**Battery rail transfer cart, 5 t**

**Who and why**
- Works that move dies, castings and machine parts between bays. Trucks cross the track, so nothing may trail behind the cart or lie between the rails.
- One operator on foot, beside the cart or at a distance.

**Volume and cost**
- 100 carts a year; works cost no more than €11,000.

**Track**
- Level, gauge 1435 mm, 18 kg/m rail with a 40 mm head.
- Greatest wheel load 25.8 kN. Allow 2% of the weight for rolling resistance on dirty rail.

**Load**
- 5,000 kg, with its centre of gravity within 200 mm of the deck's middle.
- It usually stands on four feet, some at the deck's edge; at worst on a single foot of 100 x 100 mm at the middle.

**Size and mass**
- Flat deck of at least 2.7 x 1.8 m, at most 500 mm above the rail.
- At most 3.6 m long over everything and 2.2 m wide.
- At least 40 mm clear above the rail head, apart from the wheels.
- At most 4 t empty.

**Duty**
- 20 to 30 m/min; 5.4 hours of running on a charge, out loaded and back empty.
- 36 V supply and a 1.2 kW drive, to suit the customers' chargers and spares.

**Safety**
- Stops within 0.5 m when power fails, and stays put.
- Emergency stop within reach on both long sides. A lost remote link stops the cart.
- Battery space to EN 62485-3, which asks for 50 cm² of free vent with the usual charger.
- Room at each end for an obstacle sensor of 110 x 60 x 75 mm, sold later.

**Service**
- Battery changed without a pit; one wheel changed without stripping the others.

**Maker**
- A general steel fabricator with plate and sheet cutting, forming, welding, machining, woodwork and painting. It has outside suppliers for castings, forgings, gears, mouldings, springs and electrical goods.

**Design reasoning**

**What the track and the load ask for**

With 5,000 kg on a cart taken as 3,600 kg, an even load puts 8,600 × 9.81 / 4 = 21.1 kN on each wheel. With the load 200 mm off the middle in the worst direction, one wheel takes 34% of it. That makes 16.7 + 8.8 = 25.5 kN, so I size the running gear for the permitted 25.8 kN.

Rolling resistance is 8,600 × 9.81 × 0.02 = 1.7 kN. The single foot is the hard case for the deck: 49 kN on 100 x 100 mm.

**Stacking 450 mm**

Wheels of 300 mm put the axle 150 mm above the rail. A 250 mm wheel would lower it to 125 mm, and the 174 mm drive couplings would then clear the rail by only 38 mm. With 300 mm, the lowest parts are the bearing housings, their seats and the gearcase, at 50 mm. The deck's top comes to 450 mm.

Drive and control cabinet take opposite ends, and the battery lies near the middle.

**Wheels between two bearings**

A wheel overhung by 100 mm would bend its shaft with 25.8 × 0.1 = 2.6 kN m. Between bearings 200 mm apart it is half that, 1.29 kN m. A flange pressed against the rail with a fifth of the load adds 0.39 kN m, which makes 57 MPa at the keyed 70 mm section. So each wheel runs between two housings, and a box beam passes over it with one 12 mm web above each housing.

Each 22212 spherical roller bearing carries 12.9 kN at 26 rpm, or up to 16.8 kN with that side push, and forgives a frame that is not quite straight. Every wheel has its own short C45 shaft, so it comes out alone with its housings.

The wheels are sand-cast in 42CrMo4, milled, hardened on the rim and ground. Forged blanks would need dies for only 400 wheels a year, and the cost aim speaks against that. The housings are ductile iron castings with two machined faces at right angles.

**A frame of plate and rolled channel**

For the same cost reason the frame is S235 throughout: laser-cut plate and sawn channel, angle and tube, with no cast nodes. Two box beams carry five UPN 320 cross beams, and UPN 120 channels edge the deck's long sides.

With the payload at the middle, a box beam is bent by 24.5 kN × 2,050 / 4 = 12.6 kN m, under 10 MPa. Its depth follows from the wheels and the deck height, not from strength, and it costs mass.

Near the middle, cross beams and ribs leave deck panels of about 300 x 270 mm. For a clamped plate the edge stress is about 0.9 F/t²: 172 MPa at 16 mm against a yield of 235. The same formula gives 307 MPa at 12 mm, so the deck is 16 mm.

Welding moves a frame by millimetres. The wheels' pads and the reducer's pad are therefore welded on with stock, and machined in one setting afterwards.

**One motor, one driven axle**

Two motors would need two reducers and matched speeds. One axle is enough: with half the loaded weight on it and a friction of 0.15 it can pull 6.3 kN, more than the drive's peak. With the load toward the idle axle it is 5.6 kN; starting takes 3.4 kN at the rail.

| At the axle | Needed | Available |
|---|---|---|
| Steady, full load | 1.7 kN × 0.15 m = 253 N m | 399 N m rated |
| Starting at 0.2 m/s², with the rotor's inertia | about 550 N m | 798 N m peak |

The motor gives 1,200 W / 157 rad/s = 7.6 N m at 1,500 rpm. Three helical stages, 17:66, 17:65 and 17:65, make 56.8 to 1 and 24.9 m/min. At peak the last mesh carries 2 × 798 / 0.165 = 9.7 kN. On a 40 mm face that is about 320 MPa at the tooth root, so the gears are case-hardened 16MnCr5.

The reducer needs an output at both ends, with at most 110 mm of room below its axis. I draw our own, in two grey-iron halves. It is a costly assembly, and a bought unit that fits this space should be priced against it.

A single rigid axle would tie the reducer's bearings and four wheel bearings into one line. Instead a full gear coupling joins the reducer to the far wheel. A 58 mm transmission shaft with a tooth hinge at each end reaches the near one.

A spring-applied 8 N m brake on the motor's tail gives 8 × 56.8 / 0.15 = 3.0 kN at the rail. Against 8.6 t and about 1.3 t of rotor inertia, the cart stops from full speed in about 0.3 m. A hand lever releases the brake so that a dead cart can be pushed.

**A battery under a load-bearing lid**

Taking the battery out sideways would cut the box beams, and taking it out below needs a pit. So the blocks come up through a flush hatch in the deck. Six bought 6 V 180 Ah blocks give 36 V and 6.48 kWh, in a folded tray bolted under two cross beams.

The hatch is 16 mm plate with three welded bars, 70 mm deep. With the whole load over one bar, bending at midspan is about 4.5 kN m, or 120 MPa. Stress is higher beside the bars' notches, one of them at midspan; it must be worked out before release, and the bars thickened if they would yield. Those notches let hydrogen pass, 51 cm² in each row, and it leaves through three pipes to the far side.

**Stopping it from anywhere**

A wired pendant hangs on the near side, and a radio receiver serves the distant operator. A selector makes only one of them live. Stops on the cabinet door, the pendant and both long sides lie in series, in two channels, and work in every mode. In radio mode the receiver's two stop relays join the chain, so a lost link opens it. A safety relay feeds contactor and brake. Nothing on the door moves the cart.

A stop on the box beam would be only 270 mm above the rail, so one must stoop for it, and the pendant's is reached through a 60 mm gap while it lies in its holder. So each long side has a stop head of its own, 0.9 m above the rail, on a stand of 60 mm square tube. The stands are bolted on at the deck's edges, with 1.8 m free between them, and the cables run down inside.

Motor, brake, controller, couplings, bearings, switches and buffers are bought.

**Cables**

Power runs in 16 mm² cable behind a 100 A fuse, for 42 A rated and 85 A at the controller's limit. Cables pass through the cross beams in rubber bushes, power above and signals below, and a hanger keeps them off the far coupling. The door's looms cross the hinge in a free arch.

**Order of assembly and service**

1. Weld the box beams, still without their lower flanges, onto the upturned deck, then cross beams, ribs, lower flanges, seats, edges and ends.
2. Machine the pads and paint.
3. Bolt up the reducer with its motor, then the four wheel units, and lift in the transmission shaft.
4. Bolt up the tray, lower the blocks in, wire the bay, and close the hatch.
5. Fit cabinet, pendant holder, lamps and stop stands; wire and test, and paint the ring on the deck's middle.

With the cart lifted, a wheel unit comes off with four bolts at each of its two housings; a driven one also needs its coupling opened.

**Check against the brief**

- Payload 5,000 kg: to be tested under load.
- Feet at the deck's edge: not shown. Only 14 mm of end plate is left over each sensor slot; work it out, and stiffen it if too weak.
- Single foot: to be tested, on deck and hatch. The end bays have wider panels and are not for this case, so a painted ring, 400 mm across, is to mark the middle; it isn't in the model yet.
- Wheel load: to be tested. It is 25.5 kN at worst if the rails are true and the cart's own weight is evenly shared, which leaves only 0.3 kN. The cart's centre of gravity and the frame's twist on uneven rails are still to be calculated, and mass cut if they take more.
- Deck 3.0 x 2.0 m at 450 mm, with 1.8 m free between the stop stands: met (limits 2.7 x 1.8 m, 500 mm).
- Length 3.19 m over the buffers, width 2.0 m: met (limits 3.6 and 2.2 m).
- Clearance 50 mm: met (limit 40 mm).
- Mass: met, within the 3.6 t allowed for. Frame 2.5 t, battery 0.2 t and the rest 0.5 t make about 3.2 t, against 4 t.
- Track gauge: met, with 10 mm of flange play.
- Speed 24.9 m/min: met (limits 20 and 30).
- 36 V, 1.2 kW: met, from blocks aboard, so nothing trails or lies between the rails.
- Running time 5.4 h: to be tested. Out loaded and back empty should draw about 0.75 kW, which gives 7 h at 80% discharge. The blocks' maker must first give their capacity at that draw. At the motor's full 42 A it would be only 180 × 0.8 / 42 = 3.4 h.
- Stop within 0.5 m: about 0.3 m by calculation, to be tested. Stays put: met on level track, held by 3.0 kN.
- Emergency stops: met in place and circuit, with a head on each long side 0.9 m above the rail; to be tested on both sides.
- Lost link: met in the circuit, to be tested.
- Vent area: met, 51 cm² at the notches and 59 cm² at the outlets, against 50.
- Sensor room: met, 120 mm wide, 70 mm high and 87 mm deep for 110 x 60 x 75, with a hole in its back for the cable's M20 gland.
- Battery without a pit, single wheel change: met, though the 70 kg hatch needs a crane.
- Cost: not costed; it must be, against €11,000, before release. Plate and channel, sand castings and a single drive serve it; our own reducer works against it.

design.py (build123d, millimetres) builds the pieces and their assembly, and ends with product, the parts list, where each made piece names the folder of its shop programs. Its other words: bodies: what moves as one, the first standing still; joins: how the copies of a body hold; joints: a tree, each at 0 in the pose drawn; after: joints that move first; holds_by: the pair that keeps a setting, or hand, or load; stops: copies that meet at the end of a range; couples: gears, screws, belts and cables; rolls: how it runs on the floor; cables: drawn only; order: each copy with the way it comes from, and how far; show: about six seconds of the product at work; along: threaded on before the wire is fixed; carries: the load of its use; yearly: how many are made in a year; spec: the ratings, loads, sizes and flows of such a product; drives: what moves each axis; tools: tool points with their payload. Part 1 of 4:

FILE: design.py
"""Battery rail transfer cart, 5 t. x runs across the cart, y along it, and the drive end is at -y."""

import math

from build123d import *


# ---------------------------------------------------------------- deck and track
DECK_L, DECK_W = 3000, 2000
DECK_T = 16  # for a load that stands on a small foot
DECK_HEIGHT = 450  # above the rail head
GAUGE, FLANGE_PLAY = 1435, 10  # standard gauge, 18 kg/m rail with a 40 head
WHEELBASE = 2050
WHEEL_D, FLANGE_D, WHEEL_W = 300, 340, 100
AXLE_Y, AXLE_Z = WHEELBASE / 2, FLANGE_D / 2  # off the track, the cart stands on its flanges
RAIL_Z = AXLE_Z - WHEEL_D / 2
TOP = RAIL_Z + DECK_HEIGHT
UNDER = TOP - DECK_T
LOWEST = RAIL_Z + 50  # ground clearance
WHEEL_X = 744
SEAT_SPAN = 100  # from a wheel's middle to the middle of each housing, and of the web above it
DECK_LIP = 5
THIN, PLATE, THICK = 12, 15, 20  # the frame's plates
DRAFT = 1.5
EDGE_BREAK = 0.5  # on the cut edges that a hand can meet; small pieces are tumbled instead

# ---------------------------------------------------------------- ends and sides
END_Y = DECK_L / 2 - DECK_LIP
END_IN = END_Y - PLATE
SIDE_X = DECK_W / 2 - DECK_LIP
SIDE_H, SIDE_W, SIDE_T = 120, 55, 8  # UPN 120
SIDE_Z = UNDER - SIDE_H
EAR_Z, EAR_X = 247, (542, 892)  # lower edge of the end plate's two ears
ARCH_Z, ARCH_X = 343, 440  # its raised middle
LIFT_HOLE_D, LIFT_HOLE = 95, (580, 316)
SLOT_W, SLOT_H, SLOT_Z = 120, 70, 405
POCKET_DEPTH, POCKET_T = 90, 5
BUFFER_D, BUFFER_L, BUFFER_Z, BUFFER_STUD = 80, 100, 327, 41
KNOB_D, KNOB_H, KNOB_PITCH = 8, 2, 12  # the pimples on a buffer's face

# ---------------------------------------------------------------- main beams
WEB_OUT = WHEEL_X + SEAT_SPAN + THIN / 2
WEB_IN = WHEEL_X - SEAT_SPAN - THIN / 2
BOX_W = 2 * SEAT_SPAN - THIN
BEAM_Z, BEAM_W = 110, 250  # bottom flange
WEB_Z = BEAM_Z + THICK
WHEEL_NOTCH_W, WHEEL_NOTCH_Y = 116, 845
FOOT_Y, FOOT_T = (775, 835), 8
SEAT_RIB_Z, SEAT_RIB_W = 190, 36
GUSSET_Y, GUSSET_KNEE = 820, 305
GUSSET_HOLE_D, GUSSET_HOLE = 30, (962, 310)
OVERHANG_YS = (-1200, -400, 0, 400, 1200)

# ---------------------------------------------------------------- wheel, bearings and housings
RIM_IN_D, HUB_D, HUB_L, DISC_T = 250, 112, 90, 40
FLANGE_T = (GAUGE - FLANGE_PLAY) / 2 - (WHEEL_X - WHEEL_W / 2)
THROAT_R, TIP_R, FLANGE_SLOPE, RIM_CHAMFER = 5, 5, 0.2, 2  # the flange is coned 1 in 5, and leads the wheel past rail joints
DISC_HOLE_D, DISC_HOLE_R, DISC_HOLE_ANGLE = 24, 92, 50
WHEEL_BORE, WHEEL_GRIP = 70, 0.06  # H7/r6
JOURNAL_GRIP, SMALL_GRIP = 0.02, 0.01  # m6 under large bearings, k5 under small ones
SEAT_PLAY = 0.015  # H7 round the reducer's outer rings, which slide in by hand
HUB_GRIP, GEAR_GRIP = 0.04, 0.03  # r6 under couplings and output gear, and under the two small gears
WHEEL_KEY = (20, 12, 80, 7.5, 4.9)  # DIN 6885: width, height, length, depth in the shaft, depth in the hub
COLLAR_D, COLLAR_L = 82, 6
ROLLER = (60, 110, 28)  # 22212
CIRCLIP_T, CIRCLIP_GROOVE_D, CIRCLIP_GROOVE_W = 2, 57, 2.15  # DIN 471
JOURNAL_IN, JOURNAL_OUT = SEAT_SPAN - ROLLER[2] / 2, SEAT_SPAN + ROLLER[2] / 2
SHAFT_END = JOURNAL_OUT + 7
HOUSING_W, HOUSING_R, HOUSING_FACE = 78, 80, 85  # FACE: from the axle to the two machined faces
HOUSING_BODY, HOUSING_STOCK = 68, 3  # the width as cast, between the two raised cover faces
HOUSING_DROP = AXLE_Z - LOWEST
HOUSING_HEEL = 43  # where the lower foot ends, behind the axle
HEEL_BREAK = 2  # on the milled back's lower edge, wider than the casting scatters
TOE_L, TOE_T, TOE_FLAT, TOE_CUTTER = 150, 25, 100, 20
TOP_BOLT_X, TOP_BOLT_Z = 118, 19
SIDE_BOLT_D, SIDE_BOLT_Y, SIDE_BOLT_Z = 12, -82, 21  # their heads stay 8 off the seat's foot and 13 off the bottom flange, for fillets of 6 and 10
TOP_HOLES, SIDE_HOLES = [[(along, way * off) for way in (-1, 1)] for along, off in ((TOP_BOLT_X, TOP_BOLT_Z), (SIDE_BOLT_Y, SIDE_BOLT_Z))]
NIPPLE_FLAT = HOUSING_R - 2
COVER_R, COVER_T, COVER_PCD, COVER_SCREWS = 74, 8, 130, 6
BEARING_FLOAT, LOCATING_T = 2.2, 2  # the outer bearing floats so far each way; two rings locate the inner one
SPIGOT_R, SPIGOT_L, SPIGOT_IN_R = ROLLER[1] / 2 - 0.05, (HOUSING_W - ROLLER[2]) / 2 - BEARING_FLOAT, 49
WHEEL_SEAL = (WHEEL_BORE, 90, 10)  # DIN 3760
AXLE_SEAL = (ROLLER[0], 90, 10)
SEAL_SEAT_Z = 2
TRACK_PLAY, SEAL_LEAD = 0.1, (1.5, 4)  # a lip's track is h11, so that rings pass without scoring it, and begins with a 20 degree cone
TOP_PAD_T, SIDE_PAD_T, PAD_STOCK = 18, 10, 2
TOP_PAD_X, SIDE_PAD_Y = (-60, TOE_L), (6 - HOUSING_DROP, 70)
SEAT_W, SEAT_R = 90, 25
SEAT_BACK = HOUSING_FACE + SIDE_PAD_T + PLATE
SEAT_TOP = HOUSING_FACE + TOP_PAD_T + PLATE
SEAT_Y = AXLE_Y - SEAT_BACK
SEAT_LINE = [(PLATE / 2 - SEAT_BACK, -HOUSING_DROP), (PLATE / 2 - SEAT_BACK, SEAT_TOP - PLATE / 2), (END_IN - AXLE_Y, SEAT_TOP - PLATE / 2)]

# ---------------------------------------------------------------- reducer: X along the cart, Y up, Z across
SPLIT_X = -340
HELIX, PRESSURE_ANGLE, BACKLASH = 10, 20, 0.12
PINION_TEETH = 17
STAGES = [(1.5, 66), (2, 65), (2.5, 65)]  # module and teeth of the gear, from the motor on
RATIO = math.prod(teeth / PINION_TEETH for _, teeth in STAGES)
CENTRES = [module * (PINION_TEETH + teeth) / 2 / math.cos(math.radians(HELIX)) for module, teeth in STAGES]
TRAIN_ANGLE = 165  # the line of centres, from the axle to the motor
INPUT_AT, FAST_AT, SLOW_AT, OUTPUT_AT = [(sum(CENTRES[k:]) * math.cos(math.radians(TRAIN_ANGLE)), sum(CENTRES[k:]) * math.sin(math.radians(TRAIN_ANGLE))) for k in range(4)]
MESH_Z, MESH_W = (-18, 24, -17), (20, 24, 40)  # middle and face width of each stage
ROOM, CASE_WALL, CASE_PAD = 42, 64, 74  # from the split to the inner face, the outer face and the machined bosses
CASE_OUTLINE = [(102, -HOUSING_DROP), (102, 106), (-314, 143), (-314, 8), (-54, -HOUSING_DROP)]
CASE_CORNER, ROOM_R = 18, (91, 49)
CASE_BOLTS = [(80, -78), (82, 84), (-60, 106), (-190, 119), (-296, 123), (-294, 20), (-180, -30), (-70, -78)]
CASE_DOWELS, DOWEL_D, DOWEL_L = [(40, 96), (-240, -4)], 8, 24
DOWEL_SLOT_L, DOWEL_SLOT_DEPTH = DOWEL_D + 3, DOWEL_L / 2 + 2  # the first dowel places the lid; the second only keeps it from turning, in a slot
DOWEL_LINE = math.degrees(math.atan2(CASE_DOWELS[0][1] - CASE_DOWELS[1][1], CASE_DOWELS[0][0] - CASE_DOWELS[1][0]))  # the slot points at the first
SPOT_D, SPOT_Z = 16, CASE_WALL - 2
CASE_JACKS = [(12, 102), (-212, -17)]  # two of the lid's screws, turned into these threads, lift it off
CASE_FEET, CASE_FOOT_D = [(72, 72), (-76, 72), (-190, 88), (-150, 12)], 32  # a straight socket reaches each past the coupling, through the wheel's recess
FOOT_DOWELS, DOWEL_BOSS_D, DOWEL_SUNK = [(0, 92), (-135, 92)], 24, 15  # they hold the output shaft in line with the wheels
OIL_PLUGS, PLUG_BOSS_D = [(20, -72), (-72, 58), (-110, 86)], 30  # drain, level, and filler with breather; the oil stands 51 up, at the pinion's teeth and the input bearings' balls
RATING_PLATE, RATING_AT = (55, 30, 0.5), (50, -18)  # on the case's nose, in Y and Z
PLUG_BOSS_BREAK = 1  # round their faced bosses, where a hand works
PLUG_RING = (16, 20, 1.5)  # DIN 7603
END_FLOAT = 0.3  # of each shaft, behind its bearing in the lid
BACK_BOSS_D, OUTPUT_BOSS_D, INPUT_BOSS_D = 86, 110, 116
NOSE_BEARING, INPUT_BEARING, FAST_BEARING, SLOW_BEARING, OUTPUT_BEARING = (17, 40, 12), (40, 68, 15), (20, 47, 14), (25, 52, 15), (55, 90, 18)
INPUT_SEAL, OUTPUT_SEAL = (40, 62, 7), (55, 72, 8)
INPUT_SEAL_Z, SEAT_LEAD = CASE_PAD + 2, 1  # the output seals go in last, from outside, flush with the bosses
WHEEL_TRACK, AXLE_TRACK, OUTPUT_TRACK, INPUT_TRACK = SEAL_TRACKS = [seal[0] - TRACK_PLAY for seal in (WHEEL_SEAL, AXLE_SEAL, OUTPUT_SEAL, INPUT_SEAL)]
GEAR_BORES = (22, 30, 58)
GEAR_HUBS = [(42, -38, -8), (50, 12, 36), (88, -37, 9)]  # diameter, from, to
GEAR_KEYS = [(6, 6, 25, 3.5, 2.8), (8, 7, 20, 4, 3.3), (16, 10, 40, 6, 4.3)]
SPACER_DS, SPACER_LEAD = (27, 33, 65), 0.5
MOTOR_Z = 102  # the motor's flange face
ADAPTER_T, ADAPTER_PCD = 14, 92

# ---------------------------------------------------------------- motor, brake and couplings
MOTOR_FLANGE_D, MOTOR_PCD, MOTOR_SPIGOT_D, MOTOR_FLANGE_T = 200, 165, 130, 14  # IEC 90 B5 flange
MOTOR_SHAFT_D, MOTOR_SHAFT_L, MOTOR_KEY = 24, 50, (8, 7, 25, 4, 3.3)
MOTOR_D, MOTOR_L = 154, 210
TERMINAL_BOX = (90, 48, 80, 112)  # width, height, length and place along the motor
SLEEVE_END, SLEEVE_FLOOR = MOTOR_Z - 6, MOTOR_Z - MOTOR_SHAFT_L - 3
SLEEVE_RELIEF = (31.5, MOTOR_Z - 38, MOTOR_Z - 32)  # chip room behind the keyway
BRAKE_D, BRAKE_L, BRAKE_PCD, BRAKE_BORE, BRAKE_KEY = 103, 50, 90, 19, (6, 6, 20, 3.5, 2.8)
BRAKE_FLANGE, BRAKE_DISC, BRAKE_ARMATURE, BRAKE_GAP, BRAKE_COVER_T = 7, 7, 6, 0.2, 3
LEVER_Z, LEVER_L, BRAKE_LEAD_AT = 30, 110, (-25, 45, 44)  # the hand release stands up behind the end plate
COUPLING_D, COUPLING_BODY_D, COUPLING_PCD, COUPLING_T, COUPLING_L = 174, 130, 152, 14, 62
COUPLING_BORE, COUPLING_HUB_D, COUPLING_HUB_L, COUPLING_GAP, COUPLING_KEY = 50, 80, 75, 2, (14, 9, 56, 5.5, 3.8)
OUTPUT_SHOULDER = CASE_PAD + 10
OUTPUT_END = OUTPUT_SHOULDER + COUPLING_HUB_L
COUPLING_XS = (SPLIT_X - OUTPUT_END - COUPLING_GAP, SPLIT_X + OUTPUT_END + COUPLING_GAP, OUTPUT_END + COUPLING_GAP - SPLIT_X)
DRIVE_END = WHEEL_X - COUPLING_XS[2] - COUPLING_GAP
LINE_SHAFT_D, LINE_SHAFT_L = 58, COUPLING_XS[2] - COUPLING_XS[1] - 2 * COUPLING_GAP

# ---------------------------------------------------------------- grid under the deck
BAY = 400
CROSS_H, CROSS_W, CROSS_T = 320, 100, 14  # UPN 320
# The channels are drawn with one wall and square corners, and the ribs are coped for the rolled sections of DIN 1026
CROSS_ROLLED, SIDE_ROLLED = (15.5, 20, 20), (7, 11, 10)  # the flange at its toe and at the web, and a snipe that clears the root's R17.5 or R9
COPE_PLAY, ROLL_PLAY, SNIPE = 1.5, 3, 12  # at the upper flange; at toes and lower flange, for the mill's tolerance; over the deck's seams
CROSS_BEAMS = [(-2 * BAY, -1), (-BAY, -1), (0, -1), (BAY, 1), (2 * BAY, 1)]  # y of the back, and the way that the flanges point
CROSS_Z = UNDER - CROSS_H
DRIVE_PAD_T, DRIVE_PAD_R = 10, 77  # faced, drilled and reamed in one setting with the wheels' pads
DRIVE_PAD = [(95, 48), (95, 112), (-213, 112), (-213, 45), (-175, -10), (-125, -10), (-90, 48)]  # in the reducer's X and Y
RIB_X, INNER_RIB_X = CASE_PAD + DRIVE_PAD_T + PLATE / 2 - SPLIT_X, 140
MOTOR_RIB_X, RIB_KNEE_Y = 215, 1000
BRACKET_Y, BRACKET_Z, BRACKET_NOTCH = 1250, 125, 140
WAY_D, WAY_X, POWER_Z, SIGNAL_Z = 25, 545, 395, 290  # cable ways
RIB_WAYS = (1130, 1190)
HANGER_Y, HANGER_W, HANGER_Z = -1070, 50, 265  # keeps the cables off the far coupling

# ---------------------------------------------------------------- battery bay
HATCH_W, HATCH_LEDGE, HATCH_GAP, HATCH_R = 1080, 25, 1.5, 20  # the hatch lies flush in the deck, on two cross beams, two ledges and the bay ribs
HATCH_EYES = [(-RIB_X, BAY / 2), (RIB_X, BAY / 2)]  # M12, for the crane's eye bolts, and shut by flush screws in service
SEAL_INSET, SEAL_W, SEAL_GROOVE_W = HATCH_LEDGE / 2, 8, 10  # a soft foam strip, squeezed by a third with 470 of the hatch's 690 N; the load goes steel on steel
BAY_BAR_H, BAY_BAR_PLAY, BAY_BAR_XS = 70, 3, (-225, 0, 225)  # they pass over every cap, link and the fuse, wherever the hatch comes down
BAY_RIB_H = 135
VENT_YS, NOTCH_W, NOTCH_H = (80, 200, 320), 80, 22  # hydrogen passes over ribs and bars by 51 cm2 of notches
VENT_D, VENT_T, VENT_Z, VENT_MOUTH = 60, 4, 402, 50  # and leaves on the far side by 59 cm2 of pipe, where EN 62485-3 asks for 50
VENT_L = SIDE_X - SIDE_T - WEB_IN + 6

# ---------------------------------------------------------------- battery
BLOCK_L, BLOCK_W, BLOCK_H, POST_H, POST_AT = 260, 180, 255, 20, (80, 55)
POST_COLLAR_R, CAP_GRIP, CAP_WALL, SPOUT_L = 12, 0.4, 2, 26  # a rubber cap, 3% under size, grips the collar of each post and covers lug and bolt
PACKING, PACKED_T, PACKING_Z = (150, 25, 6), 4, 20  # foam strips, squeezed by a third, take up the blocks' scatter
BLOCK_PITCH, ROW_GAP = BLOCK_L + PACKED_T, 16
TRAY_L, TRAY_T, TRAY_Z, TRAY_PLAY, TRAY_BRIM = 1000, 5, LOWEST + 5, 3, 80  # a hat section, bolted up under two cross beams
TRAY_HALF = [(-TRAY_BRIM, CROSS_Z - TRAY_T / 2), (TRAY_PLAY + TRAY_T / 2, CROSS_Z - TRAY_T / 2), (TRAY_PLAY + TRAY_T / 2, TRAY_Z + TRAY_T / 2)]
TRAY_LINE = TRAY_HALF + [(BAY - y, z) for y, z in reversed(TRAY_HALF)]
TRAY_BOLT_XS, TRAY_BOLT_Y, TRAY_HOLE_D = (-470, -280, 280, 470), 50, 16  # the holes take up the welded frame's 2 mm
TRAY_HOLES = [(x, y) for y in (-TRAY_BOLT_Y, BAY + TRAY_BOLT_Y) for x in TRAY_BOLT_XS]
BLOCK_Z = TRAY_Z + TRAY_T
POWER_D, LUG_H = 9, BLOCK_H + POST_H + 5  # 16 mm2 links, which lie flat on the posts
ANGLE_W, ANGLE_T = 40, 4
STOP_L, STOP_X, DIVIDER_L = 360, BLOCK_PITCH + BLOCK_L / 2 + PACKED_T, 740
CLAMP_L, CLAMP_W, ROD_X, ROD_L = 770, 80, 200, 285  # the rods are screwed into the divider, and the tray's underside is flat
CLAMP_Z = BLOCK_Z + BLOCK_H + PACKED_T
LINK_Z, LINK_X = BLOCK_Z + LUG_H, CLAMP_L / 2 + 17  # they pass from row to row between clamp and bay rib
BAY_WAYS = (255, (BAY + BLOCK_W + ROW_GAP) / 2 + POST_AT[1])  # minus and plus, through the bay rib
FUSE_STUD, FUSE_SCREW, FUSE_H, FUSE_BASE, FUSE_LUG = 30, 50, 28, 6, 21
SHELF_W, SHELF_YS, SHELF_Z = 80, (60, 390), LINK_Z - FUSE_LUG  # fuse and connector are reached through the hatch
LEDGE_X, FUSE_Y = RIB_X + (PLATE + SHELF_W) / 2, BAY_WAYS[1] - FUSE_STUD
FUSE_SCREWS = [(LEDGE_X, FUSE_Y + way * FUSE_SCREW) for way in (-1, 1)]
CONNECTOR_Y, CONNECTOR, CONNECTOR_L, CONNECTOR_HOLES, POLE_PITCH = 215, (80, 56, 25), 133, (15, 43), 24  # one half, and the length of the mated pair
CONNECTOR_SCREWS = [(LEDGE_X, CONNECTOR_Y - along) for along in CONNECTOR_HOLES]

# ---------------------------------------------------------------- fittings on the frame
SHEET, SHEET_R = 2, 2
HOLDER_Y, HOLDER_L, HOLDER_OUT = 200, 266, 132
HOLDER_TIP, HOLDER_Z, HOLDER_LIP, HOLDER_TOP = 133, 222, 274, 318
HOLDER_LINE = [(SHEET / 2, HOLDER_TOP), (SHEET / 2, HOLDER_Z + SHEET / 2), (HOLDER_OUT - SHEET / 2, HOLDER_Z + SHEET / 2), (HOLDER_OUT - SHEET / 2, HOLDER_LIP)]
DRAIN_D, DRAIN_INSET = 12, 16  # one in each corner of the floor, clear of pendant and coil
HOLDER_DRAINS = [(x, way * (HOLDER_L / 2 - DRAIN_INSET)) for x in (DRAIN_INSET, HOLDER_OUT - DRAIN_INSET) for way in (-1, 1)]
HOLDER_SCREWS = [(HOLDER_Y - 50, 302), (HOLDER_Y + 100, 302)]
PENDANT_L, PENDANT_W, PENDANT_T, PENDANT_R = 160, 70, 38, 8
PENDANT_STOP_Y, PENDANT_KEY_YS = -54, (-20, 6, 32, 58)  # start, forward, back and fast
PENDANT_TAIL, COIL_R, COIL_L, COIL_TURNS = 20, 58, 138, 4  # three metres of cable lie round the pendant
PIPE_Z = 298
PENDANT_WAY, ISOLATOR_AT = (HOLDER_Y - 100, PIPE_Z), (650, PIPE_Z)
STATION_AT, STATION_H, STATION_HEAD = (-HOLDER_Y, SIGNAL_Z), 53, 39  # each long side's emergency stop; AT: its cable's way through the box beam
STATION_WAY_D, GLAND_TAPPED = 32, 10
STAND_TOP, STAND_X, STAND_PLATE_W = RAIL_Z + 810, 936, 72  # the head is 0.9 m above the rail, and 1.8 m of deck stays free between the stands
STAND_W, STAND_T, STAND_L = 60, 4, STAND_TOP - TOP - 2 * THIN
STAND_IN = 14  # bolts and cable pass the deck so far inward of the tube's middle, clear of the side channel
STAND_BOLTS = [(-70, STAND_IN), (70, STAND_IN)]
SWITCH_W, SWITCH_LUG = 68, 44  # of the isolator and the stop station
ISOLATOR_SCREWS, STATION_SCREWS = [[(y + way * SWITCH_LUG, z) for way in (-1, 1)] for y, z in (ISOLATOR_AT, (0, 0))]
PIPE_D, PIPE_T, PIPE_L, PIPE_PLAY = 32, 4.5, WEB_OUT - WEB_IN + 12, 0.15
PIPE_THREAD, PIPE_TAPPED, PIPE_BORED = (25, 1.5), 12, 16  # M25 x 1.5 for a gland at the outer end, a seat for a bush at the inner
LAMP_D, LAMP_H, LAMP_Y, LAMP_PCD, LAMP_PLATE = 90, 86, 1420, 102, 116

# ---------------------------------------------------------------- cabinet
CAB_W, CAB_D, CAB_H, CAB_LIP = 560, 300, 200, 22
CAB_Y, CAB_Z = END_Y - 200, 130  # set back, so that nothing on the door stands proud of the end plate
CAB_LINE = [(way * (CAB_W - SHEET) / 2, y) for way in (-1, 1) for y in (CAB_D / 2, (SHEET - CAB_D) / 2)[::-way]]
CAB_FRAME_T, GASKET_W, GASKET_INSET = 4, 12, 6  # the frame stays flat in welding
DOOR_W, DOOR_RETURN, DOOR_PLAY, DOOR_Y = 588, 20, 2, CAB_D / 2 + PACKED_T  # its returns lap roof and floor; Y: its inner face, on the squeezed gasket
DOOR_LINE = [(DOOR_Y + y, CAB_H / 2 + way * (CAB_H / 2 + DOOR_PLAY + SHEET / 2)) for way in (-1, 1) for y in (SHEET - DOOR_RETURN, SHEET / 2)[::-way]]
HINGE_L, HINGE_R, HINGE_PIN_R, HINGE_OFF, HINGE_LEAF, HINGE_ZS = 40, 4.5, 2.5, 7, 35, (45, CAB_H - 45)  # OFF: from the pin to wall and door
HINGE_AT, HINGE_HOLES = (-CAB_W / 2 - HINGE_OFF, DOOR_Y - HINGE_OFF), [(-25, -10), (-25, 10)]
DOOR_SCREWS = [(HINGE_AT[1] + y, middle + z) for middle in HINGE_ZS for y, z in HINGE_HOLES]
LATCH_D, LATCH_FLATS, LATCH_L, SPINDLE_D, SPINDLE_SQUARE, SPINDLE_TAPPED = 22, 20, 18, 14, 8, 10
CAM_L, CAM_W, CAM_T, CAM_CRANK, CAM_LAP, CAM_ROOT = 34, 18, 4, 17, 9, LATCH_L + 0.2
LATCH_AT = (CAB_W / 2 - CAB_LIP + CAM_LAP - CAM_L, CAB_H / 2)
CAGE_X, CAGE_YS = CAB_W / 2 + 25, (CAB_Y - 128, END_IN - 2)  # inner and outer faces of the hangers
BEARER_YS, BEARER_GAUGE, CAB_BOLT_X = (CAGE_YS[0], CAB_Y + 125), 23, 150
CAB_BOLTS = [(x, y - CAB_Y) for x in (-CAB_BOLT_X, CAB_BOLT_X) for y in (BEARER_YS[0] + BEARER_GAUGE, BEARER_YS[1] - BEARER_GAUGE)]
HANGER_L, TIE_L = UNDER - CAB_Z + ANGLE_W, CAGE_YS[1] - CAGE_YS[0] - 2 * ANGLE_W
POST_OFF = (CAGE_X + HINGE_AT[0], CAGE_YS[1] - CAB_Y - HINGE_AT[1])  # from the hinge to the front hanger's corner, which the open door meets
DOOR_SWING = math.floor(90 + math.degrees(math.atan2(*POST_OFF) - math.asin((HINGE_OFF + SHEET) / math.hypot(*POST_OFF))))
PANEL_W, PANEL_YS, PANEL_T, PANEL_LIFT = 510, (-120, 125), 4, 10
PANEL_Z = SHEET + PANEL_LIFT + PANEL_T
CONTROLLER_AT, CONTACTOR_AT, CONVERTER_AT, RECEIVER_AT, BOARD_AT = (-130, -35), (20, -50), (185, -20), (185, 55), (63, 45)
CONTROLLER, CONTACTOR, CONVERTER, RECEIVER = (160, 110, 60), (64, 50, 70), (100, 66, 35), (100, 64, 40)
FUSE_BOX, FUSE_BOX_AT = (70, 40, 35), (-42, 70)
SAFETY, SAFETY_AT = (100, 23, 100), (185, -75)
STRIP, STRIP_AT = (130, 30, 35), (-175, 62)
CONTROLLER_STUDS, CONTACTOR_STUDS, STUD_Z, STUD_D, STUD_L = (-60, -20, 20, 60), (-16, 16), 48, 12, 20  # they face the door, over the low units
EAR_L, EAR_T = 14, 3
BOARD_L, BOARD_W, BOARD_T, BOARD_LIFT = 100, 80, 1.6, 8
POST_D, BOARD_HOLE_D, PLUG_H = 4.2, 3.2, 8
BOARD_HOLES = [(x, y) for x in (-45, 45) for y in (-35, 35)]
# Three polarised plugs of three pitches, so that none enters another's header: middle, pitch, and the two-core leads that end in it
BOARD_PLUGS = {"supply": ((27, -31), 7.62, ["supply"]), "loads": ((-15, -31), 5.08, ["contactor", "brake", "lamps"]), "control": ((22, 32), 3.5, ["run", "ready", "stop"])}
BOARD_LEADS = {lead: (x + (2 * k + 1 - len(leads)) * pitch, y) for (x, y), pitch, leads in BOARD_PLUGS.values() for k, lead in enumerate(leads)}
POWER_GLANDS = [(CONTROLLER_AT[0] + x, 150) for x in CONTROLLER_STUDS[:3]] + [(CONTACTOR_AT[0] + CONTACTOR_STUDS[1], 150)]  # M25, which a crimped lug passes
SIGNAL_GLANDS = [(x - 20, 105) for x, _ in POWER_GLANDS[:3]] + [(75, 70), (110, 70), (-90, 105)]  # far stop station, motor, pendant, the two beacons and the near stop station
BUTTON_HOLE, BUTTON_Z, BUTTON_DEPTH = 22.5, 135, 45  # IEC 60947-5-1 panel hole
KEY_X, SELECTOR_X, BUTTON_XS, STOP_BUTTON_X = 120, 55, (-15, -85), -190
METER_AT, METER_D, SOCKET_AT, SOCKET_D = (185, BUTTON_Z), 52, (185, 55), 36
AERIAL_AT, AERIAL_D, AERIAL_STUD = (RECEIVER_AT[1], 40), 12, 14  # in the side wall

# ---------------------------------------------------------------- standard parts
HEX_HEADS = {6: (10, 4), 8: (13, 5.3), 10: (16, 6.4), 12: (18, 7.5), 16: (24, 10)}  # across flats, height
CAP_HEADS = {3: (5.5, 2.5), 4: (7, 3), 5: (8.5, 4), 6: (10, 5), 8: (13, 6), 12: (18, 10)}  # diameter, key
NUT_HEIGHTS = {8: 6.8, 10: 8.4, 16: 14.8}
WASHERS = {8: (8.4, 16, 1.6), 12: (13, 24, 2.5), 16: (17, 30, 3)}
CLINCH_NUTS = {5: (6.4, 8.7, 2), 6: (8.75, 11.1, 4)}  # shank, body, height
CLEAR = {3: 3.4, 4: 4.5, 5: 5.5, 6: 6.6, 8: 9, 10: 11, 12: 13.5, 16: 18}
TAPPED = {"cover": 18, "side bolt": 24, "nipple": 9, "case bolt": 20, "case foot": 21, "adapter": 20, "jack": 16}  # full thread depths
UP = (Align.CENTER, Align.CENTER, Align.MIN)
DOWN = (Align.CENTER, Align.CENTER, Align.MAX)


# ================================================================ sketches that several pieces share
def both_sides(half):
    """An outline that is symmetric about x = 0, from its right half."""
    return half + [(-x, y) for x, y in reversed(half)]


def circle_of(diameter, count, start=0):
    return [(diameter / 2 * math.cos(math.radians(start + k * 360 / count)), diameter / 2 * math.sin(math.radians(start + k * 360 / count))) for k in range(count)]


def half_section(points):
    """The section of a round piece, from (radius, z) points."""
    with BuildSketch(Plane.XZ) as section:
        Polygon(*points, align=None)
    return section.sketch


def shaft_section(steps, start, lead=1):
    """The section of a shaft from (diameter, z at which it ends) steps, with a lead-in at both ends and where a seal's lip climbs on its track."""
    sizes, ends, points = [0, *[d for d, _ in steps], 0], [start, *[z for _, z in steps]], []
    for before, d, after, low, high in zip(sizes, sizes[1:], sizes[2:], ends, ends[1:]):
        for beside, z, way in ((before, low, 1), (after, high, -1)):
            drop, run = SEAL_LEAD if d in SEAL_TRACKS and beside < d else (0, 0) if beside else (lead, lead)
            points += [(d / 2 - drop, z), (d / 2, z + way * run)][::way] if drop else [(d / 2, z)]
    return half_section([(0, start), *points, (0, ends[-1])])


def folded_section(line, thickness, radius):
    """The section of a folded sheet, from its middle line."""
    with BuildSketch() as section:
        with BuildLine():
            FilletPolyline(*line, radius=radius + thickness / 2)
        trace(line_width=thickness)
    return section.sketch


def cut_edges(piece):
    """The edges that laser or saw leaves round a piece's lowest and highest face."""
    faces = piece.faces().filter_by(Axis.Z).sort_by(Axis.Z)
    return faces[0].edges() + faces[-1].edges()


def key_seat(key, shaft_d, z):
    """The floor of a shaft's keyway, which opens toward +X."""
    with BuildSketch(key_plane(key, shaft_d, z)) as seat:
        SlotOverall(key[2], key[0])
    return seat.sketch


def key_plane(key, shaft_d, z):
    return Plane((shaft_d / 2 - key[3], 0, z), x_dir=(0, 0, 1), z_dir=(1, 0, 0))


def keyed_bore(key, bore, z):
    with BuildSketch(Plane.XY.offset(z)) as hole:
        Circle(bore / 2)
        Rectangle(bore / 2 + key[4], key[0], align=(Align.MIN, Align.CENTER))
    return hole.sketch


def tapped_holes(plane, points, d, depth):
    """Blind threads, drawn at the major diameter, with the tap drill running on below them."""
    core, run_on = tap_drill(d)
    with BuildPart(mode=Mode.PRIVATE) as holes:
        with Locations(plane), Locations(*points):
            Cylinder(d / 2, depth, align=DOWN)
            Cylinder(core / 2, depth + run_on, align=DOWN)
    return holes.part


def tap_drill(d):
    """The drill for a coarse thread, and how far it runs on past the thread."""
    return {8: (6.8, 3), 12: (10.2, 4), 16: (14, 5)}[d]


def helical_teeth(teeth, module, middle, width, hand):
    """Involute teeth; at the middle of the face a tooth points along +X."""
    lean = math.radians(HELIX)
    pressure = math.atan(math.tan(math.radians(PRESSURE_ANGLE)) / math.cos(lean))
    pitch = module * teeth / 2 / math.cos(lean)
    base, tip, root = pitch * math.cos(pressure), pitch + module, pitch - 1.25 * module
    twist = hand * width * math.tan(lean) / pitch
    foot = max(base, root)
    radii = [foot + (tip - foot) * (k / 5) ** 1.5 for k in range(6)]

    def point(radius, tooth, side):
        roll = math.acos(min(base / radius, 1))
        half = math.pi / 2 / teeth - BACKLASH / 2 / pitch + math.tan(pressure) - pressure - math.tan(roll) + roll
        angle = 2 * math.pi * tooth / teeth + side * half - twist / 2
        return radius * math.cos(angle), radius * math.sin(angle)

    edges = []
    for k in range(teeth):
        edges += [Edge.make_spline([point(r, k, side) for r in radii]) for side in (-1, 1)]
        edges += [Edge.make_three_point_arc(point(tip, k, -1), point(tip, k, 0), point(tip, k, 1))]
        edges += [Edge.make_three_point_arc(point(root, k, 1), point(root, k + 0.5, 0), point(root, k + 1, -1))]
        edges += [Edge.make_line(point(root, k, side), point(foot, k, side)) for side in (-1, 1) if foot > root]
    start = (0, 0, middle - width / 2)
    return Solid.extrude_linear_with_rotation(Pos(start) * Face(Wire(edges)), start, (0, 0, width), math.degrees(twist))


# ================================================================ frame
def make_deck():
    with BuildPart() as deck:
        with BuildSketch():
            RectangleRounded(DECK_W, DECK_L, DECK_LIP)
            with Locations((0, BAY / 2)):
                RectangleRounded(HATCH_W, BAY + 2 * HATCH_LEDGE, HATCH_R, mode=Mode.SUBTRACT)
        extrude(amount=DECK_T)
        under, top = deck.faces().filter_by(Axis.Z).sort_by(Axis.Z)
        chamfer([*top.edges(), *under.outer_wire().edges()], EDGE_BREAK)
        with Locations(*[(side * (STAND_X - STAND_IN), STATION_AT[0]) for side in SIDES]):
            Hole(WAY_D / 2)
        with Locations(*[(side * (STAND_X - STAND_IN), STATION_AT[0] + along) for side in SIDES for along, _ in STAND_BOLTS]):
            Hole(10 / 2)  # M10
    return deck.part


def hatch_outline(inset):
    """Length, width and corner radius of the line that runs so far inside the deck's opening."""
    return HATCH_W - 2 * inset, BAY + 2 * (HATCH_LEDGE - inset), HATCH_R - inset


def seal_band(width):
    with BuildSketch() as band, Locations((0, BAY / 2)):
        RectangleRounded(*hatch_outline(SEAL_INSET - width / 2))
        RectangleRounded(*hatch_outline(SEAL_INSET + width / 2), mode=Mode.SUBTRACT)
    return band.sketch


def hatch_blank():
    with BuildPart() as blank:
        with BuildSketch(), Locations((0, BAY / 2)):
            RectangleRounded(*hatch_outline(HATCH_GAP))
        extrude(amount=DECK_T)
        chamfer(cut_edges(blank), EDGE_BREAK)
        with Locations(*HATCH_EYES):
            Hole(12 / 2)  # M12
    return blank.part


def make_hatch():
    with BuildPart() as hatch:
        add(hatch_blank())
        extrude(seal_band(SEAL_GROOVE_W), amount=PACKED_T, mode=Mode.SUBTRACT)
    return hatch.part


def make_hatch_seal():
    with BuildPart() as seal:
        extrude(seal_band(SEAL_W), amount=-PACKING[2])
    return seal.part


def make_hatch_ledge():
    """Under a short edge of the opening, level with the cross beams, so that the seal bears all round."""
    with BuildPart() as ledge:
        Box(2 * HATCH_LEDGE, BAY, THIN, align=DOWN)
    return ledge.part


def make_end_plate():
    with BuildPart() as plate:
        with BuildSketch() as outline:
            Polygon(*both_sides([(ARCH_X, ARCH_Z), (EAR_X[0], EAR_Z), (EAR_X[1], EAR_Z), (SIDE_X, SIDE_Z), (SIDE_X, UNDER)]), align=None)
            fillet([v for v in outline.vertices() if abs(v.X) < SIDE_X - 1], 25)
            with Locations((-LIFT_HOLE[0], LIFT_HOLE[1]), LIFT_HOLE):
                Circle(LIFT_HOLE_D / 2, mode=Mode.SUBTRACT)
            with Locations((0, SLOT_Z)):
                RectangleRounded(SLOT_W, SLOT_H, 3, mode=Mode.SUBTRACT)
        extrude(amount=PLATE)
        chamfer([edge for edge in cut_edges(plate) if edge.center().Y < (UNDER if edge.center().Z > PLATE / 2 else POCKET_Z) - 1], EDGE_BREAK)  # all but the welded edges
        with Locations((-WHEEL_X, BUFFER_Z), (WHEEL_X, BUFFER_Z)):
            Hole(CLEAR[16] / 2)
    return plate.part


POCKET_LINE = [(way * (SLOT_W + POCKET_T) / 2, y) for way in (-1, 1) for y in (0, POCKET_DEPTH)[::-way]]
POCKET_Z = SLOT_Z - SLOT_H / 2


def make_pocket_wall():
    with BuildPart() as wall:
        extrude(folded_section(POCKET_LINE, POCKET_T, POCKET_T), amount=UNDER - POCKET_Z, dir=(0, 0, 1))
        with Locations(Plane((0, POCKET_DEPTH, (UNDER - POCKET_Z) / 2), x_dir=(1, 0, 0), z_dir=(0, 1, 0))):
            Cylinder(20.5 / 2, 4 * POCKET_T, mode=Mode.SUBTRACT)  # for the gland of the sensor's cable
    return wall.part


def make_pocket_floor():
    """Level with the slot's sill, over which it drains."""
    with BuildPart() as floor:
        with BuildSketch():
            Rectangle(SLOT_W + 24, POCKET_DEPTH + 10, align=(Align.CENTER, Align.MIN))
        extrude(amount=POCKET_T)
    return floor.part


def channel(height, width, wall, length):
    """A rolled channel along z, with its back on y = 0."""
    with BuildPart() as bar:
        with BuildSketch():
            Rectangle(height, width, align=(Align.CENTER, Align.MIN))
            with Locations((0, wall)):
                Rectangle(height - 2 * wall, width, align=(Align.CENTER, Align.MIN), mode=Mode.SUBTRACT)
        extrude(amount=length / 2, both=True)
    return bar.part


def make_side_channel():
    return channel(SIDE_H, SIDE_W, SIDE_T, 2 * END_IN)


VENT_MOUTHS = [(VENT_Z - UNDER + SIDE_H / 2, y) for y in VENT_YS]


def make_vented_channel():
    with BuildPart() as bar:
        add(make_side_channel())
        with Locations(Plane.XZ), Locations(*VENT_MOUTHS):
            CounterSinkHole(VENT_MOUTH / 2, VENT_MOUTH / 2 + EDGE_BREAK, counter_sink_angle=90)
    return bar.part


def stand_plate(length, way_d, way_in, screws, screw_d):
    """Closes an end of a stop stand's tube, but for the cable's way. X runs along the cart, Y inward."""
    with BuildPart() as plate:
        with BuildSketch():
            RectangleRounded(length, STAND_PLATE_W, 8)
        extrude(amount=THIN)
        chamfer(cut_edges(plate), EDGE_BREAK)
        with Locations((0, way_in)):
            Hole(way_d / 2)
        with Locations(*screws):
            Hole(screw_d / 2)
    return plate.part


def make_stand_foot():
    return stand_plate(180, WAY_D, STAND_IN, STAND_BOLTS, CLEAR[10])


def make_stand_head():
    return stand_plate(112, STATION_WAY_D, 0, STATION_SCREWS, 6)  # M6


def make_stand_tube():
    with BuildPart() as tube:
        with BuildSketch():
            RectangleRounded(STAND_W, STAND_W, 6)
            RectangleRounded(STAND_W - 2 * STAND_T, STAND_W - 2 * STAND_T, 2, mode=Mode.SUBTRACT)
        extrude(amount=STAND_L)
    return tube.part


def make_vent_pipe():
    return ring(VENT_D - 2 * VENT_T, VENT_D, VENT_L)


CROSS_WAYS = [(z - UNDER + CROSS_H / 2, x) for z in (POWER_Z, SIGNAL_Z) for x in (-WAY_X, WAY_X)]


def make_cross_beam():
    with BuildPart() as beam:
        add(channel(CROSS_H, CROSS_W, CROSS_T, 2 * WEB_IN))
        with Locations(Plane.XZ), Locations(*CROSS_WAYS):
            Hole(WAY_D / 2)
        with Locations(*[Plane((-CROSS_H / 2, TRAY_BOLT_Y, x), z_dir=(-1, 0, 0)) for x in TRAY_BOLT_XS]):
            CounterSinkHole(12 / 2, 12 / 2 + EDGE_BREAK, CROSS_T, counter_sink_angle=90)  # M12
    return beam.part


def web_outline():
    """A web in (y, z), recessed at both ends for the wheel seats."""
    with BuildSketch() as outline:
        Polygon(*both_sides([(SEAT_Y, WEB_Z), (SEAT_Y, AXLE_Z + SEAT_TOP), (END_IN, AXLE_Z + SEAT_TOP), (END_IN, UNDER)]), align=None)
        fillet([v for v in outline.vertices() if abs(v.X) < AXLE_Y and v.Y > AXLE_Z], SEAT_R + PLATE)
    return outline.sketch


def make_beam_web():
    with BuildPart() as web:
        extrude(web_outline(), amount=THIN / 2, both=True)
        with Locations(*[(y, VENT_Z) for y in VENT_YS]):
            Hole(VENT_D / 2 + PIPE_PLAY)
        with Locations(STATION_AT):
            Hole(PIPE_D / 2 + PIPE_PLAY)
    return web.part


def make_wired_web():
    with BuildPart() as web:
        extrude(web_outline(), amount=THIN / 2, both=True)
        with Locations(PENDANT_WAY, ISOLATOR_AT, STATION_AT):
            Hole(PIPE_D / 2 + PIPE_PLAY)
        with Locations(*HOLDER_SCREWS, *ISOLATOR_SCREWS):
            Hole(6 / 2)  # M6
    return web.part


def make_cable_pipe():
    with BuildPart() as pipe:
        Cylinder(PIPE_D / 2, PIPE_L, align=UP)
        Hole(PIPE_D / 2 - PIPE_T)
        Hole(PIPE_THREAD[0] / 2, PIPE_TAPPED)
        Hole((PIPE_THREAD[0] - PIPE_THREAD[1]) / 2, PIPE_BORED)
        with Locations((0, 0, PIPE_L)):
            Hole(WAY_D / 2, PIPE_BORED)
        with Locations((0, 0, PIPE_L - PIPE_BORED)):
            Cone(0, WAY_D / 2, 0.3 * WAY_D, align=DOWN, mode=Mode.SUBTRACT)  # the drill's point
    return pipe.part


def make_top_flange():
    with BuildPart() as flange:
        Box(BOX_W, 2 * END_IN, THICK, align=UP)
    return flange.part


def make_bottom_flange():
    with BuildPart() as flange:
        with BuildSketch():
            Rectangle(BEAM_W, 2 * SEAT_Y)
            with Locations((0, -SEAT_Y), (0, SEAT_Y)):
                RectangleRounded(WHEEL_NOTCH_W, 2 * (SEAT_Y - WHEEL_NOTCH_Y), 15, mode=Mode.SUBTRACT)
        extrude(amount=THICK)
        chamfer(cut_edges(flange).filter_by_position(Axis.Y, 1 - SEAT_Y, SEAT_Y - 1), EDGE_BREAK)
    return flange.part


def make_diaphragm():
    with BuildPart() as plate:
        with BuildSketch() as outline:
            with Locations((0, WEB_Z)):
                Rectangle(BOX_W, UNDER - THICK - WEB_Z, align=(Align.CENTER, Align.MIN))
            chamfer(outline.vertices(), 18)  # clears the seams and vents the box
        extrude(amount=THICK / 2, both=True)
    return plate.part


def make_wheel_seat():
    with BuildPart() as seat:
        extrude(folded_section(SEAT_LINE, PLATE, SEAT_R), amount=SEAT_W / 2, both=True)
        chamfer([*cut_edges(seat), *seat.edges().filter_by(Axis.Z).group_by(Axis.Y)[0]], EDGE_BREAK)
        with Locations(*[Plane((x, SEAT_TOP, z), z_dir=(0, 1, 0)) for x, z in TOP_HOLES]):
            Hole(CLEAR[16] / 2, PLATE)
        with Locations(*[Plane((-SEAT_BACK, y, z), z_dir=(-1, 0, 0)) for y, z in SIDE_HOLES]):
            Hole(CLEAR[SIDE_BOLT_D] / 2, PLATE)
    return seat.part


def pad(span, thickness, bolts, hole):
    with BuildPart() as plate:
        with Locations((sum(span) / 2, 0)):
            Box(span[1] - span[0], HOUSING_W, thickness, align=UP)
        with Locations(*bolts):
            Hole(hole / 2)
    return plate.part


def make_top_pad():
    return pad(TOP_PAD_X, TOP_PAD_T, TOP_HOLES, 16)  # M16


def make_side_pad():
    return pad(SIDE_PAD_Y, SIDE_PAD_T, SIDE_HOLES, CLEAR[SIDE_BOLT_D])


def flat_plate(points, thickness, holes=(), hole_d=0):
    with BuildPart() as plate:
        with BuildSketch():
            Polygon(*points, align=None)
            if holes:
                with Locations(*holes):
                    Circle(hole_d / 2, mode=Mode.SUBTRACT)
        extrude(amount=thickness / 2, both=True)
    return plate.part


def make_seat_foot():
    return flat_plate([(FOOT_Y[0], BEAM_Z), (FOOT_Y[0], BEAM_Z - 2), (FOOT_Y[1], LOWEST + 4), (SEAT_Y, LOWEST + 4), (SEAT_Y, BEAM_Z)], FOOT_T)


def make_seat_rib():
    return flat_plate([(WEB_OUT, GUSSET_Y + THIN / 2), (WEB_OUT + SEAT_RIB_W, GUSSET_Y + THIN / 2), (WEB_OUT + SEAT_RIB_W, SEAT_Y), (WEB_OUT, SEAT_Y)], THIN)


def make_lifting_gusset():
    lip = SIDE_X - SIDE_W
    outline = [(WEB_OUT, WEB_Z), (WHEEL_X + BEAM_W / 2, WEB_Z), (SIDE_X - 2, GUSSET_KNEE), (SIDE_X - 2, SIDE_Z), (lip, SIDE_Z), (lip, UNDER), (WEB_OUT, UNDER)]
    with BuildPart() as gusset:
        add(flat_plate(outline, THIN, [GUSSET_HOLE], GUSSET_HOLE_D))
        chamfer([edge for edge in cut_edges(gusset) if edge.center().X > WHEEL_X + BEAM_W / 2 and edge.center().Y < SIDE_Z - 1], EDGE_BREAK)  # the outer edge and the sling's hole
    return gusset.part


def cope(height, width, wall, rolled):
    """A rib's end in a channel under the deck, as (distance from the channel's back, z), from the deck down. It butts on the web, and clears flanges and roots."""
    toe, root, snipe = rolled
    top, low, mouth = UNDER - COPE_PLAY, UNDER - height + ROLL_PLAY, width + ROLL_PLAY
    return [(width + SNIPE, UNDER), (mouth, top - toe), (wall + snipe, top - root), (wall, top - root - snipe), (wall, low + root + snipe), (wall + snipe, low + root), (mouth, low + toe)]


def make_overhang_rib():
    tongue = [(SIDE_X - along, z) for along, z in cope(SIDE_H, SIDE_W, SIDE_T, SIDE_ROLLED)]
    return flat_plate(tongue[::-1] + [(WEB_OUT + SNIPE, UNDER), (WEB_OUT, UNDER - SNIPE), (WEB_OUT, tongue[-1][1])], PLATE)


RIB_Z = CROSS_Z + ROLL_PLAY + CROSS_ROLLED[0]  # the ribs' lower edge


def rib_root(back):
    """Where a rib enters the cross beam that has its back at that y."""
    return [(back + along, z) for along, z in cope(CROSS_H, CROSS_W, CROSS_T, CROSS_ROLLED)]


def make_deck_rib():
    with BuildPart() as rib:
        add(flat_plate(rib_root(0) + [(BAY, RIB_Z), (BAY, UNDER - SNIPE), (BAY - SNIPE, UNDER)], THICK))
        chamfer(cut_edges(rib).sort_by(Axis.Y)[:4], EDGE_BREAK)  # the lower edge, on into the cope
    return rib.part


def notched_plate(points, thickness, ways=()):
    """A plate across the bay, notched at the top so that no gas stands behind it."""
    with BuildPart() as plate:
        add(flat_plate(points, thickness, ways, WAY_D))
        with BuildSketch(), Locations(*[(y, UNDER) for y in VENT_YS]):
            RectangleRounded(NOTCH_W, 2 * NOTCH_H, 10)
        extrude(amount=thickness, both=True, mode=Mode.SUBTRACT)
    return plate.part


def make_bay_rib():
    return notched_plate([(0, UNDER - BAY_RIB_H), (BAY, UNDER - BAY_RIB_H), (BAY, UNDER), (0, UNDER)], PLATE, [(y, LINK_Z) for y in BAY_WAYS])


def make_bay_bar():
    """Stiffens the hatch, and leads it in between the cross beams."""
    half = [(BAY_BAR_PLAY, UNDER), (BAY_BAR_PLAY, UNDER - BAY_BAR_H / 2), (BAY_BAR_PLAY + 15, UNDER - BAY_BAR_H)]
    return notched_plate(half + [(BAY - y, z) for y, z in reversed(half)], THICK)


def make_fuse_shelf():
    with BuildPart() as shelf:
        with Locations((LEDGE_X, sum(SHELF_YS) / 2)):
            Box(SHELF_W, SHELF_YS[1] - SHELF_YS[0], THIN, align=UP)
        for holes, d in ((FUSE_SCREWS, 5), (CONNECTOR_SCREWS, 6)):
            with Locations(*holes):
                Hole(d / 2)  # M5 and M6
    return shelf.part


def make_cable_hanger():
    return flat_plate(both_sides([(HANGER_W / 2 - 8, HANGER_Z), (HANGER_W / 2, HANGER_Z + 8), (HANGER_W / 2, UNDER)]), PLATE, [(0, POWER_Z), (0, SIGNAL_Z)], WAY_D)


def lower_edges(rib):
    """The free edges of a rib, from the last cross beam to the end plate."""
    return [edge for edge in cut_edges(rib) if edge.center().X > 2 * BAY + CROSS_W + SNIPE and edge.center().Y < ARCH_Z + 1]


def make_end_rib():
    tail = [(RIB_KNEE_Y, ARCH_Z), (END_IN, ARCH_Z), (END_IN, UNDER)]
    with BuildPart() as rib:
        add(flat_plate(rib_root(2 * BAY) + tail, PLATE, [(y, POWER_Z) for y in RIB_WAYS], WAY_D))
        chamfer(lower_edges(rib), EDGE_BREAK)
    return rib.part


BRACKET_BOLTS, BRACKET_DOWELS = [[(AXLE_Y - x, AXLE_Z + y) for x, y in holes] for holes in (CASE_FEET, FOOT_DOWELS)]


def make_drive_bracket():
    with BuildPart() as bracket:
        with BuildSketch():
            tail = [(AXLE_Y, RIB_Z), (AXLE_Y, BRACKET_Z), (BRACKET_Y - 40, BRACKET_Z), (BRACKET_Y, BRACKET_Z + 80), (BRACKET_Y, ARCH_Z - 40), (BRACKET_Y + 40, ARCH_Z), (END_IN, ARCH_Z), (END_IN, UNDER)]
            Polygon(*rib_root(2 * BAY), *tail, align=None)
            with Locations((AXLE_Y, AXLE_Z - 50)):
                SlotCenterToCenter(100, BRACKET_NOTCH, rotation=90, mode=Mode.SUBTRACT)
            with Locations(*[(y, POWER_Z) for y in RIB_WAYS]):
                Circle(WAY_D / 2, mode=Mode.SUBTRACT)
        extrude(amount=PLATE / 2, both=True)
        chamfer(lower_edges(bracket), EDGE_BREAK)
        for holes, d in ((BRACKET_BOLTS, CLEAR[12]), (BRACKET_DOWELS, DOWEL_D)):
            with Locations(*holes):
                Hole(d / 2)
    return bracket.part

def make_drive_pad():
    with BuildPart() as plate:
        with BuildSketch():
            Polygon(*DRIVE_PAD[::-1], align=None)
            Circle(DRIVE_PAD_R, mode=Mode.SUBTRACT)
        extrude(amount=DRIVE_PAD_T)
        for holes, d in ((CASE_FEET, CLEAR[12]), (FOOT_DOWELS, DOWEL_D)):
            with Locations(*holes):
                Hole(d / 2)
    return plate.part


LAMP_SCREWS = circle_of(LAMP_PCD, 4, 45)


def make_lamp_plate():
    with BuildPart() as plate:
        with BuildSketch():
            RectangleRounded(LAMP_PLATE, LAMP_PLATE - 16, 10)
        extrude(amount=THIN)
        with Locations(*LAMP_SCREWS):
            Hole(5 / 2)  # M5
    return plate.part


def angle_bar(length):
    """A rolled angle along z, with its corner on the axis."""
    with BuildPart() as bar:
        with BuildSketch():
            Polygon((0, 0), (ANGLE_W, 0), (ANGLE_W, ANGLE_T), (ANGLE_T, ANGLE_T), (ANGLE_T, ANGLE_W), (0, ANGLE_W), align=None)
        extrude(amount=length / 2, both=True)
    return bar.part


BEARER_HOLES = [(BEARER_GAUGE, -CAB_BOLT_X), (BEARER_GAUGE, CAB_BOLT_X)]


def make_cage_hanger():
    with BuildPart() as hanger:
        add(angle_bar(HANGER_L))
        chamfer(cut_edges(hanger), EDGE_BREAK)
    return hanger.part


def make_cage_bearer():
    with BuildPart() as bearer:
        add(angle_bar(2 * CAGE_X))
        with Locations(Plane.XZ), Locations(*BEARER_HOLES):
            Hole(CLEAR[6] / 2)
    return bearer.part


def make_cage_tie():
    return angle_bar(TIE_L)


# ================================================================ running gear
def wheel_dish(way):
    """The cast hollow between hub and rim, on one side."""
    deep = WHEEL_W / 2 + 10 - DISC_T / 2
    lean = deep * math.tan(math.radians(4))
    with BuildSketch(Plane.XZ) as dish:
        Polygon((HUB_D / 2 + lean, way * DISC_T / 2), (RIM_IN_D / 2 - lean, way * DISC_T / 2), (RIM_IN_D / 2, way * (DISC_T / 2 + deep)), (HUB_D / 2, way * (DISC_T / 2 + deep)), align=None)
        fillet([v for v in dish.vertices() if abs(v.Y) < DISC_T], 10)
    return dish.sketch


def wheel_rim():
    """The running profile in (radius, z), from the tread's edge over throat and flank to the flange's back."""
    tread, tip, face, throat = WHEEL_D / 2, FLANGE_D / 2, WHEEL_W / 2, FLANGE_T - WHEEL_W / 2
    return [(tread, face - RIM_CHAMFER), (tread, throat), (tip, throat - FLANGE_SLOPE * (tip - tread)), (tip, -face)]


def make_wheel():
    # The rim is over the lathe's swing, so it is milled, and ground true to the bore after hardening
    face, dish, bore, rim = WHEEL_W / 2, (HUB_D + RIM_IN_D) / 4, WHEEL_BORE / 2, wheel_rim()
    with BuildPart() as wheel:
        with BuildSketch(Plane.XZ) as section:
            Polygon((bore, 1 - HUB_L / 2), (bore + 1, -HUB_L / 2), (dish, -HUB_L / 2), (dish, -face), *rim[::-1],
                    (WHEEL_D / 2 - RIM_CHAMFER, face), (dish, face), (dish, HUB_L / 2), (bore + 1, HUB_L / 2), (bore, HUB_L / 2 - 1), align=None)
            for corner, radius in zip(rim[1:], (THROAT_R, TIP_R, TIP_R)):
                fillet(section.vertices().sort_by_distance((*corner, 0))[0], radius)
        revolve(axis=Axis.Z)
        for way in (-1, 1):
            revolve(wheel_dish(way), Axis.Z, mode=Mode.SUBTRACT)
        extrude(keyed_bore(WHEEL_KEY, WHEEL_BORE, 0), amount=HUB_L, both=True, mode=Mode.SUBTRACT)
        with Locations(*circle_of(2 * DISC_HOLE_R, 2, DISC_HOLE_ANGLE)):
            Hole(DISC_HOLE_D / 2)
    return wheel.part


JOURNAL_D, COUPLING_SEAT_D = ROLLER[0] + JOURNAL_GRIP, COUPLING_BORE + HUB_GRIP
WHEEL_SHAFT_STEPS = [(JOURNAL_D, -JOURNAL_IN), (WHEEL_TRACK, -HUB_L / 2 - COLLAR_L), (COLLAR_D, -HUB_L / 2), (WHEEL_BORE + WHEEL_GRIP, HUB_L / 2), (WHEEL_TRACK, JOURNAL_IN), (JOURNAL_D, SHAFT_END)]
DRIVE_SHAFT_STEPS = [(COUPLING_SEAT_D, COUPLING_HUB_L - DRIVE_END), (AXLE_TRACK, -SHAFT_END)] + WHEEL_SHAFT_STEPS
DRIVE_KEY_Z = COUPLING_HUB_L / 2 - DRIVE_END
CIRCLIP_GROOVES = [(JOURNAL_OUT, JOURNAL_OUT + CIRCLIP_GROOVE_W), (-JOURNAL_OUT - CIRCLIP_GROOVE_W, -JOURNAL_OUT)]


def wheel_shaft(steps, start):
    with BuildPart() as shaft:
        revolve(shaft_section(steps, start), Axis.Z)
        for low, high in CIRCLIP_GROOVES:
            revolve(half_section([(CIRCLIP_GROOVE_D / 2, low), (ROLLER[0], low), (ROLLER[0], high), (CIRCLIP_GROOVE_D / 2, high)]), Axis.Z, mode=Mode.SUBTRACT)
        extrude(key_seat(WHEEL_KEY, WHEEL_BORE, 0), amount=WHEEL_KEY[1], mode=Mode.SUBTRACT)
    return shaft.part


def make_idle_shaft():
    return wheel_shaft(WHEEL_SHAFT_STEPS, -SHAFT_END)


def make_drive_shaft():
    with BuildPart() as shaft:
        add(wheel_shaft(DRIVE_SHAFT_STEPS, -DRIVE_END))
        extrude(key_seat(COUPLING_KEY, COUPLING_BORE, DRIVE_KEY_Z), amount=COUPLING_KEY[1], mode=Mode.SUBTRACT)
    return shaft.part


def housing_outline():
    """The casting at its parting, with stock on the faces that are machined. X points to the cart's end, Y up."""
    face, toe = HOUSING_FACE + HOUSING_STOCK, HOUSING_FACE - TOE_T - HOUSING_STOCK
    with BuildSketch() as outline:
        Circle(HOUSING_R + 1)
        Polygon((-face, -HOUSING_DROP), (4 - HOUSING_HEEL, -HOUSING_DROP), (-15, -60), (40, toe), (TOE_L, toe), (TOE_L, face), (-face, face), align=None)
        fillet([v for v in outline.vertices() if abs(math.hypot(v.X, v.Y) - HOUSING_R - 1) < 0.01 and abs(v.Y) > 1], 12)
        fillet([v for v in outline.vertices() if v.X > -face + 1 and (v.Y < 1 - HOUSING_DROP or v.X > TOE_L - 1 and v.Y < face - 1)], 5)
    return outline.sketch


COVER_HOLES = circle_of(COVER_PCD, COVER_SCREWS, 30)


def cast_boss(r, rise):
    with BuildPart(mode=Mode.PRIVATE) as boss:
        with BuildSketch(Plane.XZ):
            with BuildLine():
                foot = RadiusArc((r + 2.5, 0), (r - 0.25, 2.5), 3)
                Polyline(foot @ 1, (r - rise / 10, rise), (0, rise), (0, -1), (r + 2.5, -1), foot @ 0)
            make_face()
        revolve(axis=Axis.Z)
    return boss.part


def housing_casting(stock=0):
    """The casting without its bore; stock is left on the cover faces."""
    with BuildPart() as casting:
        extrude(housing_outline(), amount=HOUSING_BODY / 2, both=True, taper=DRAFT)
        with Locations(*[Plane((0, 0, way * HOUSING_BODY / 2), z_dir=(0, 0, way)) for way in (-1, 1)]):
            add(cast_boss(COVER_R + 0.6, (HOUSING_W - HOUSING_BODY) / 2 + stock))
    return casting.part
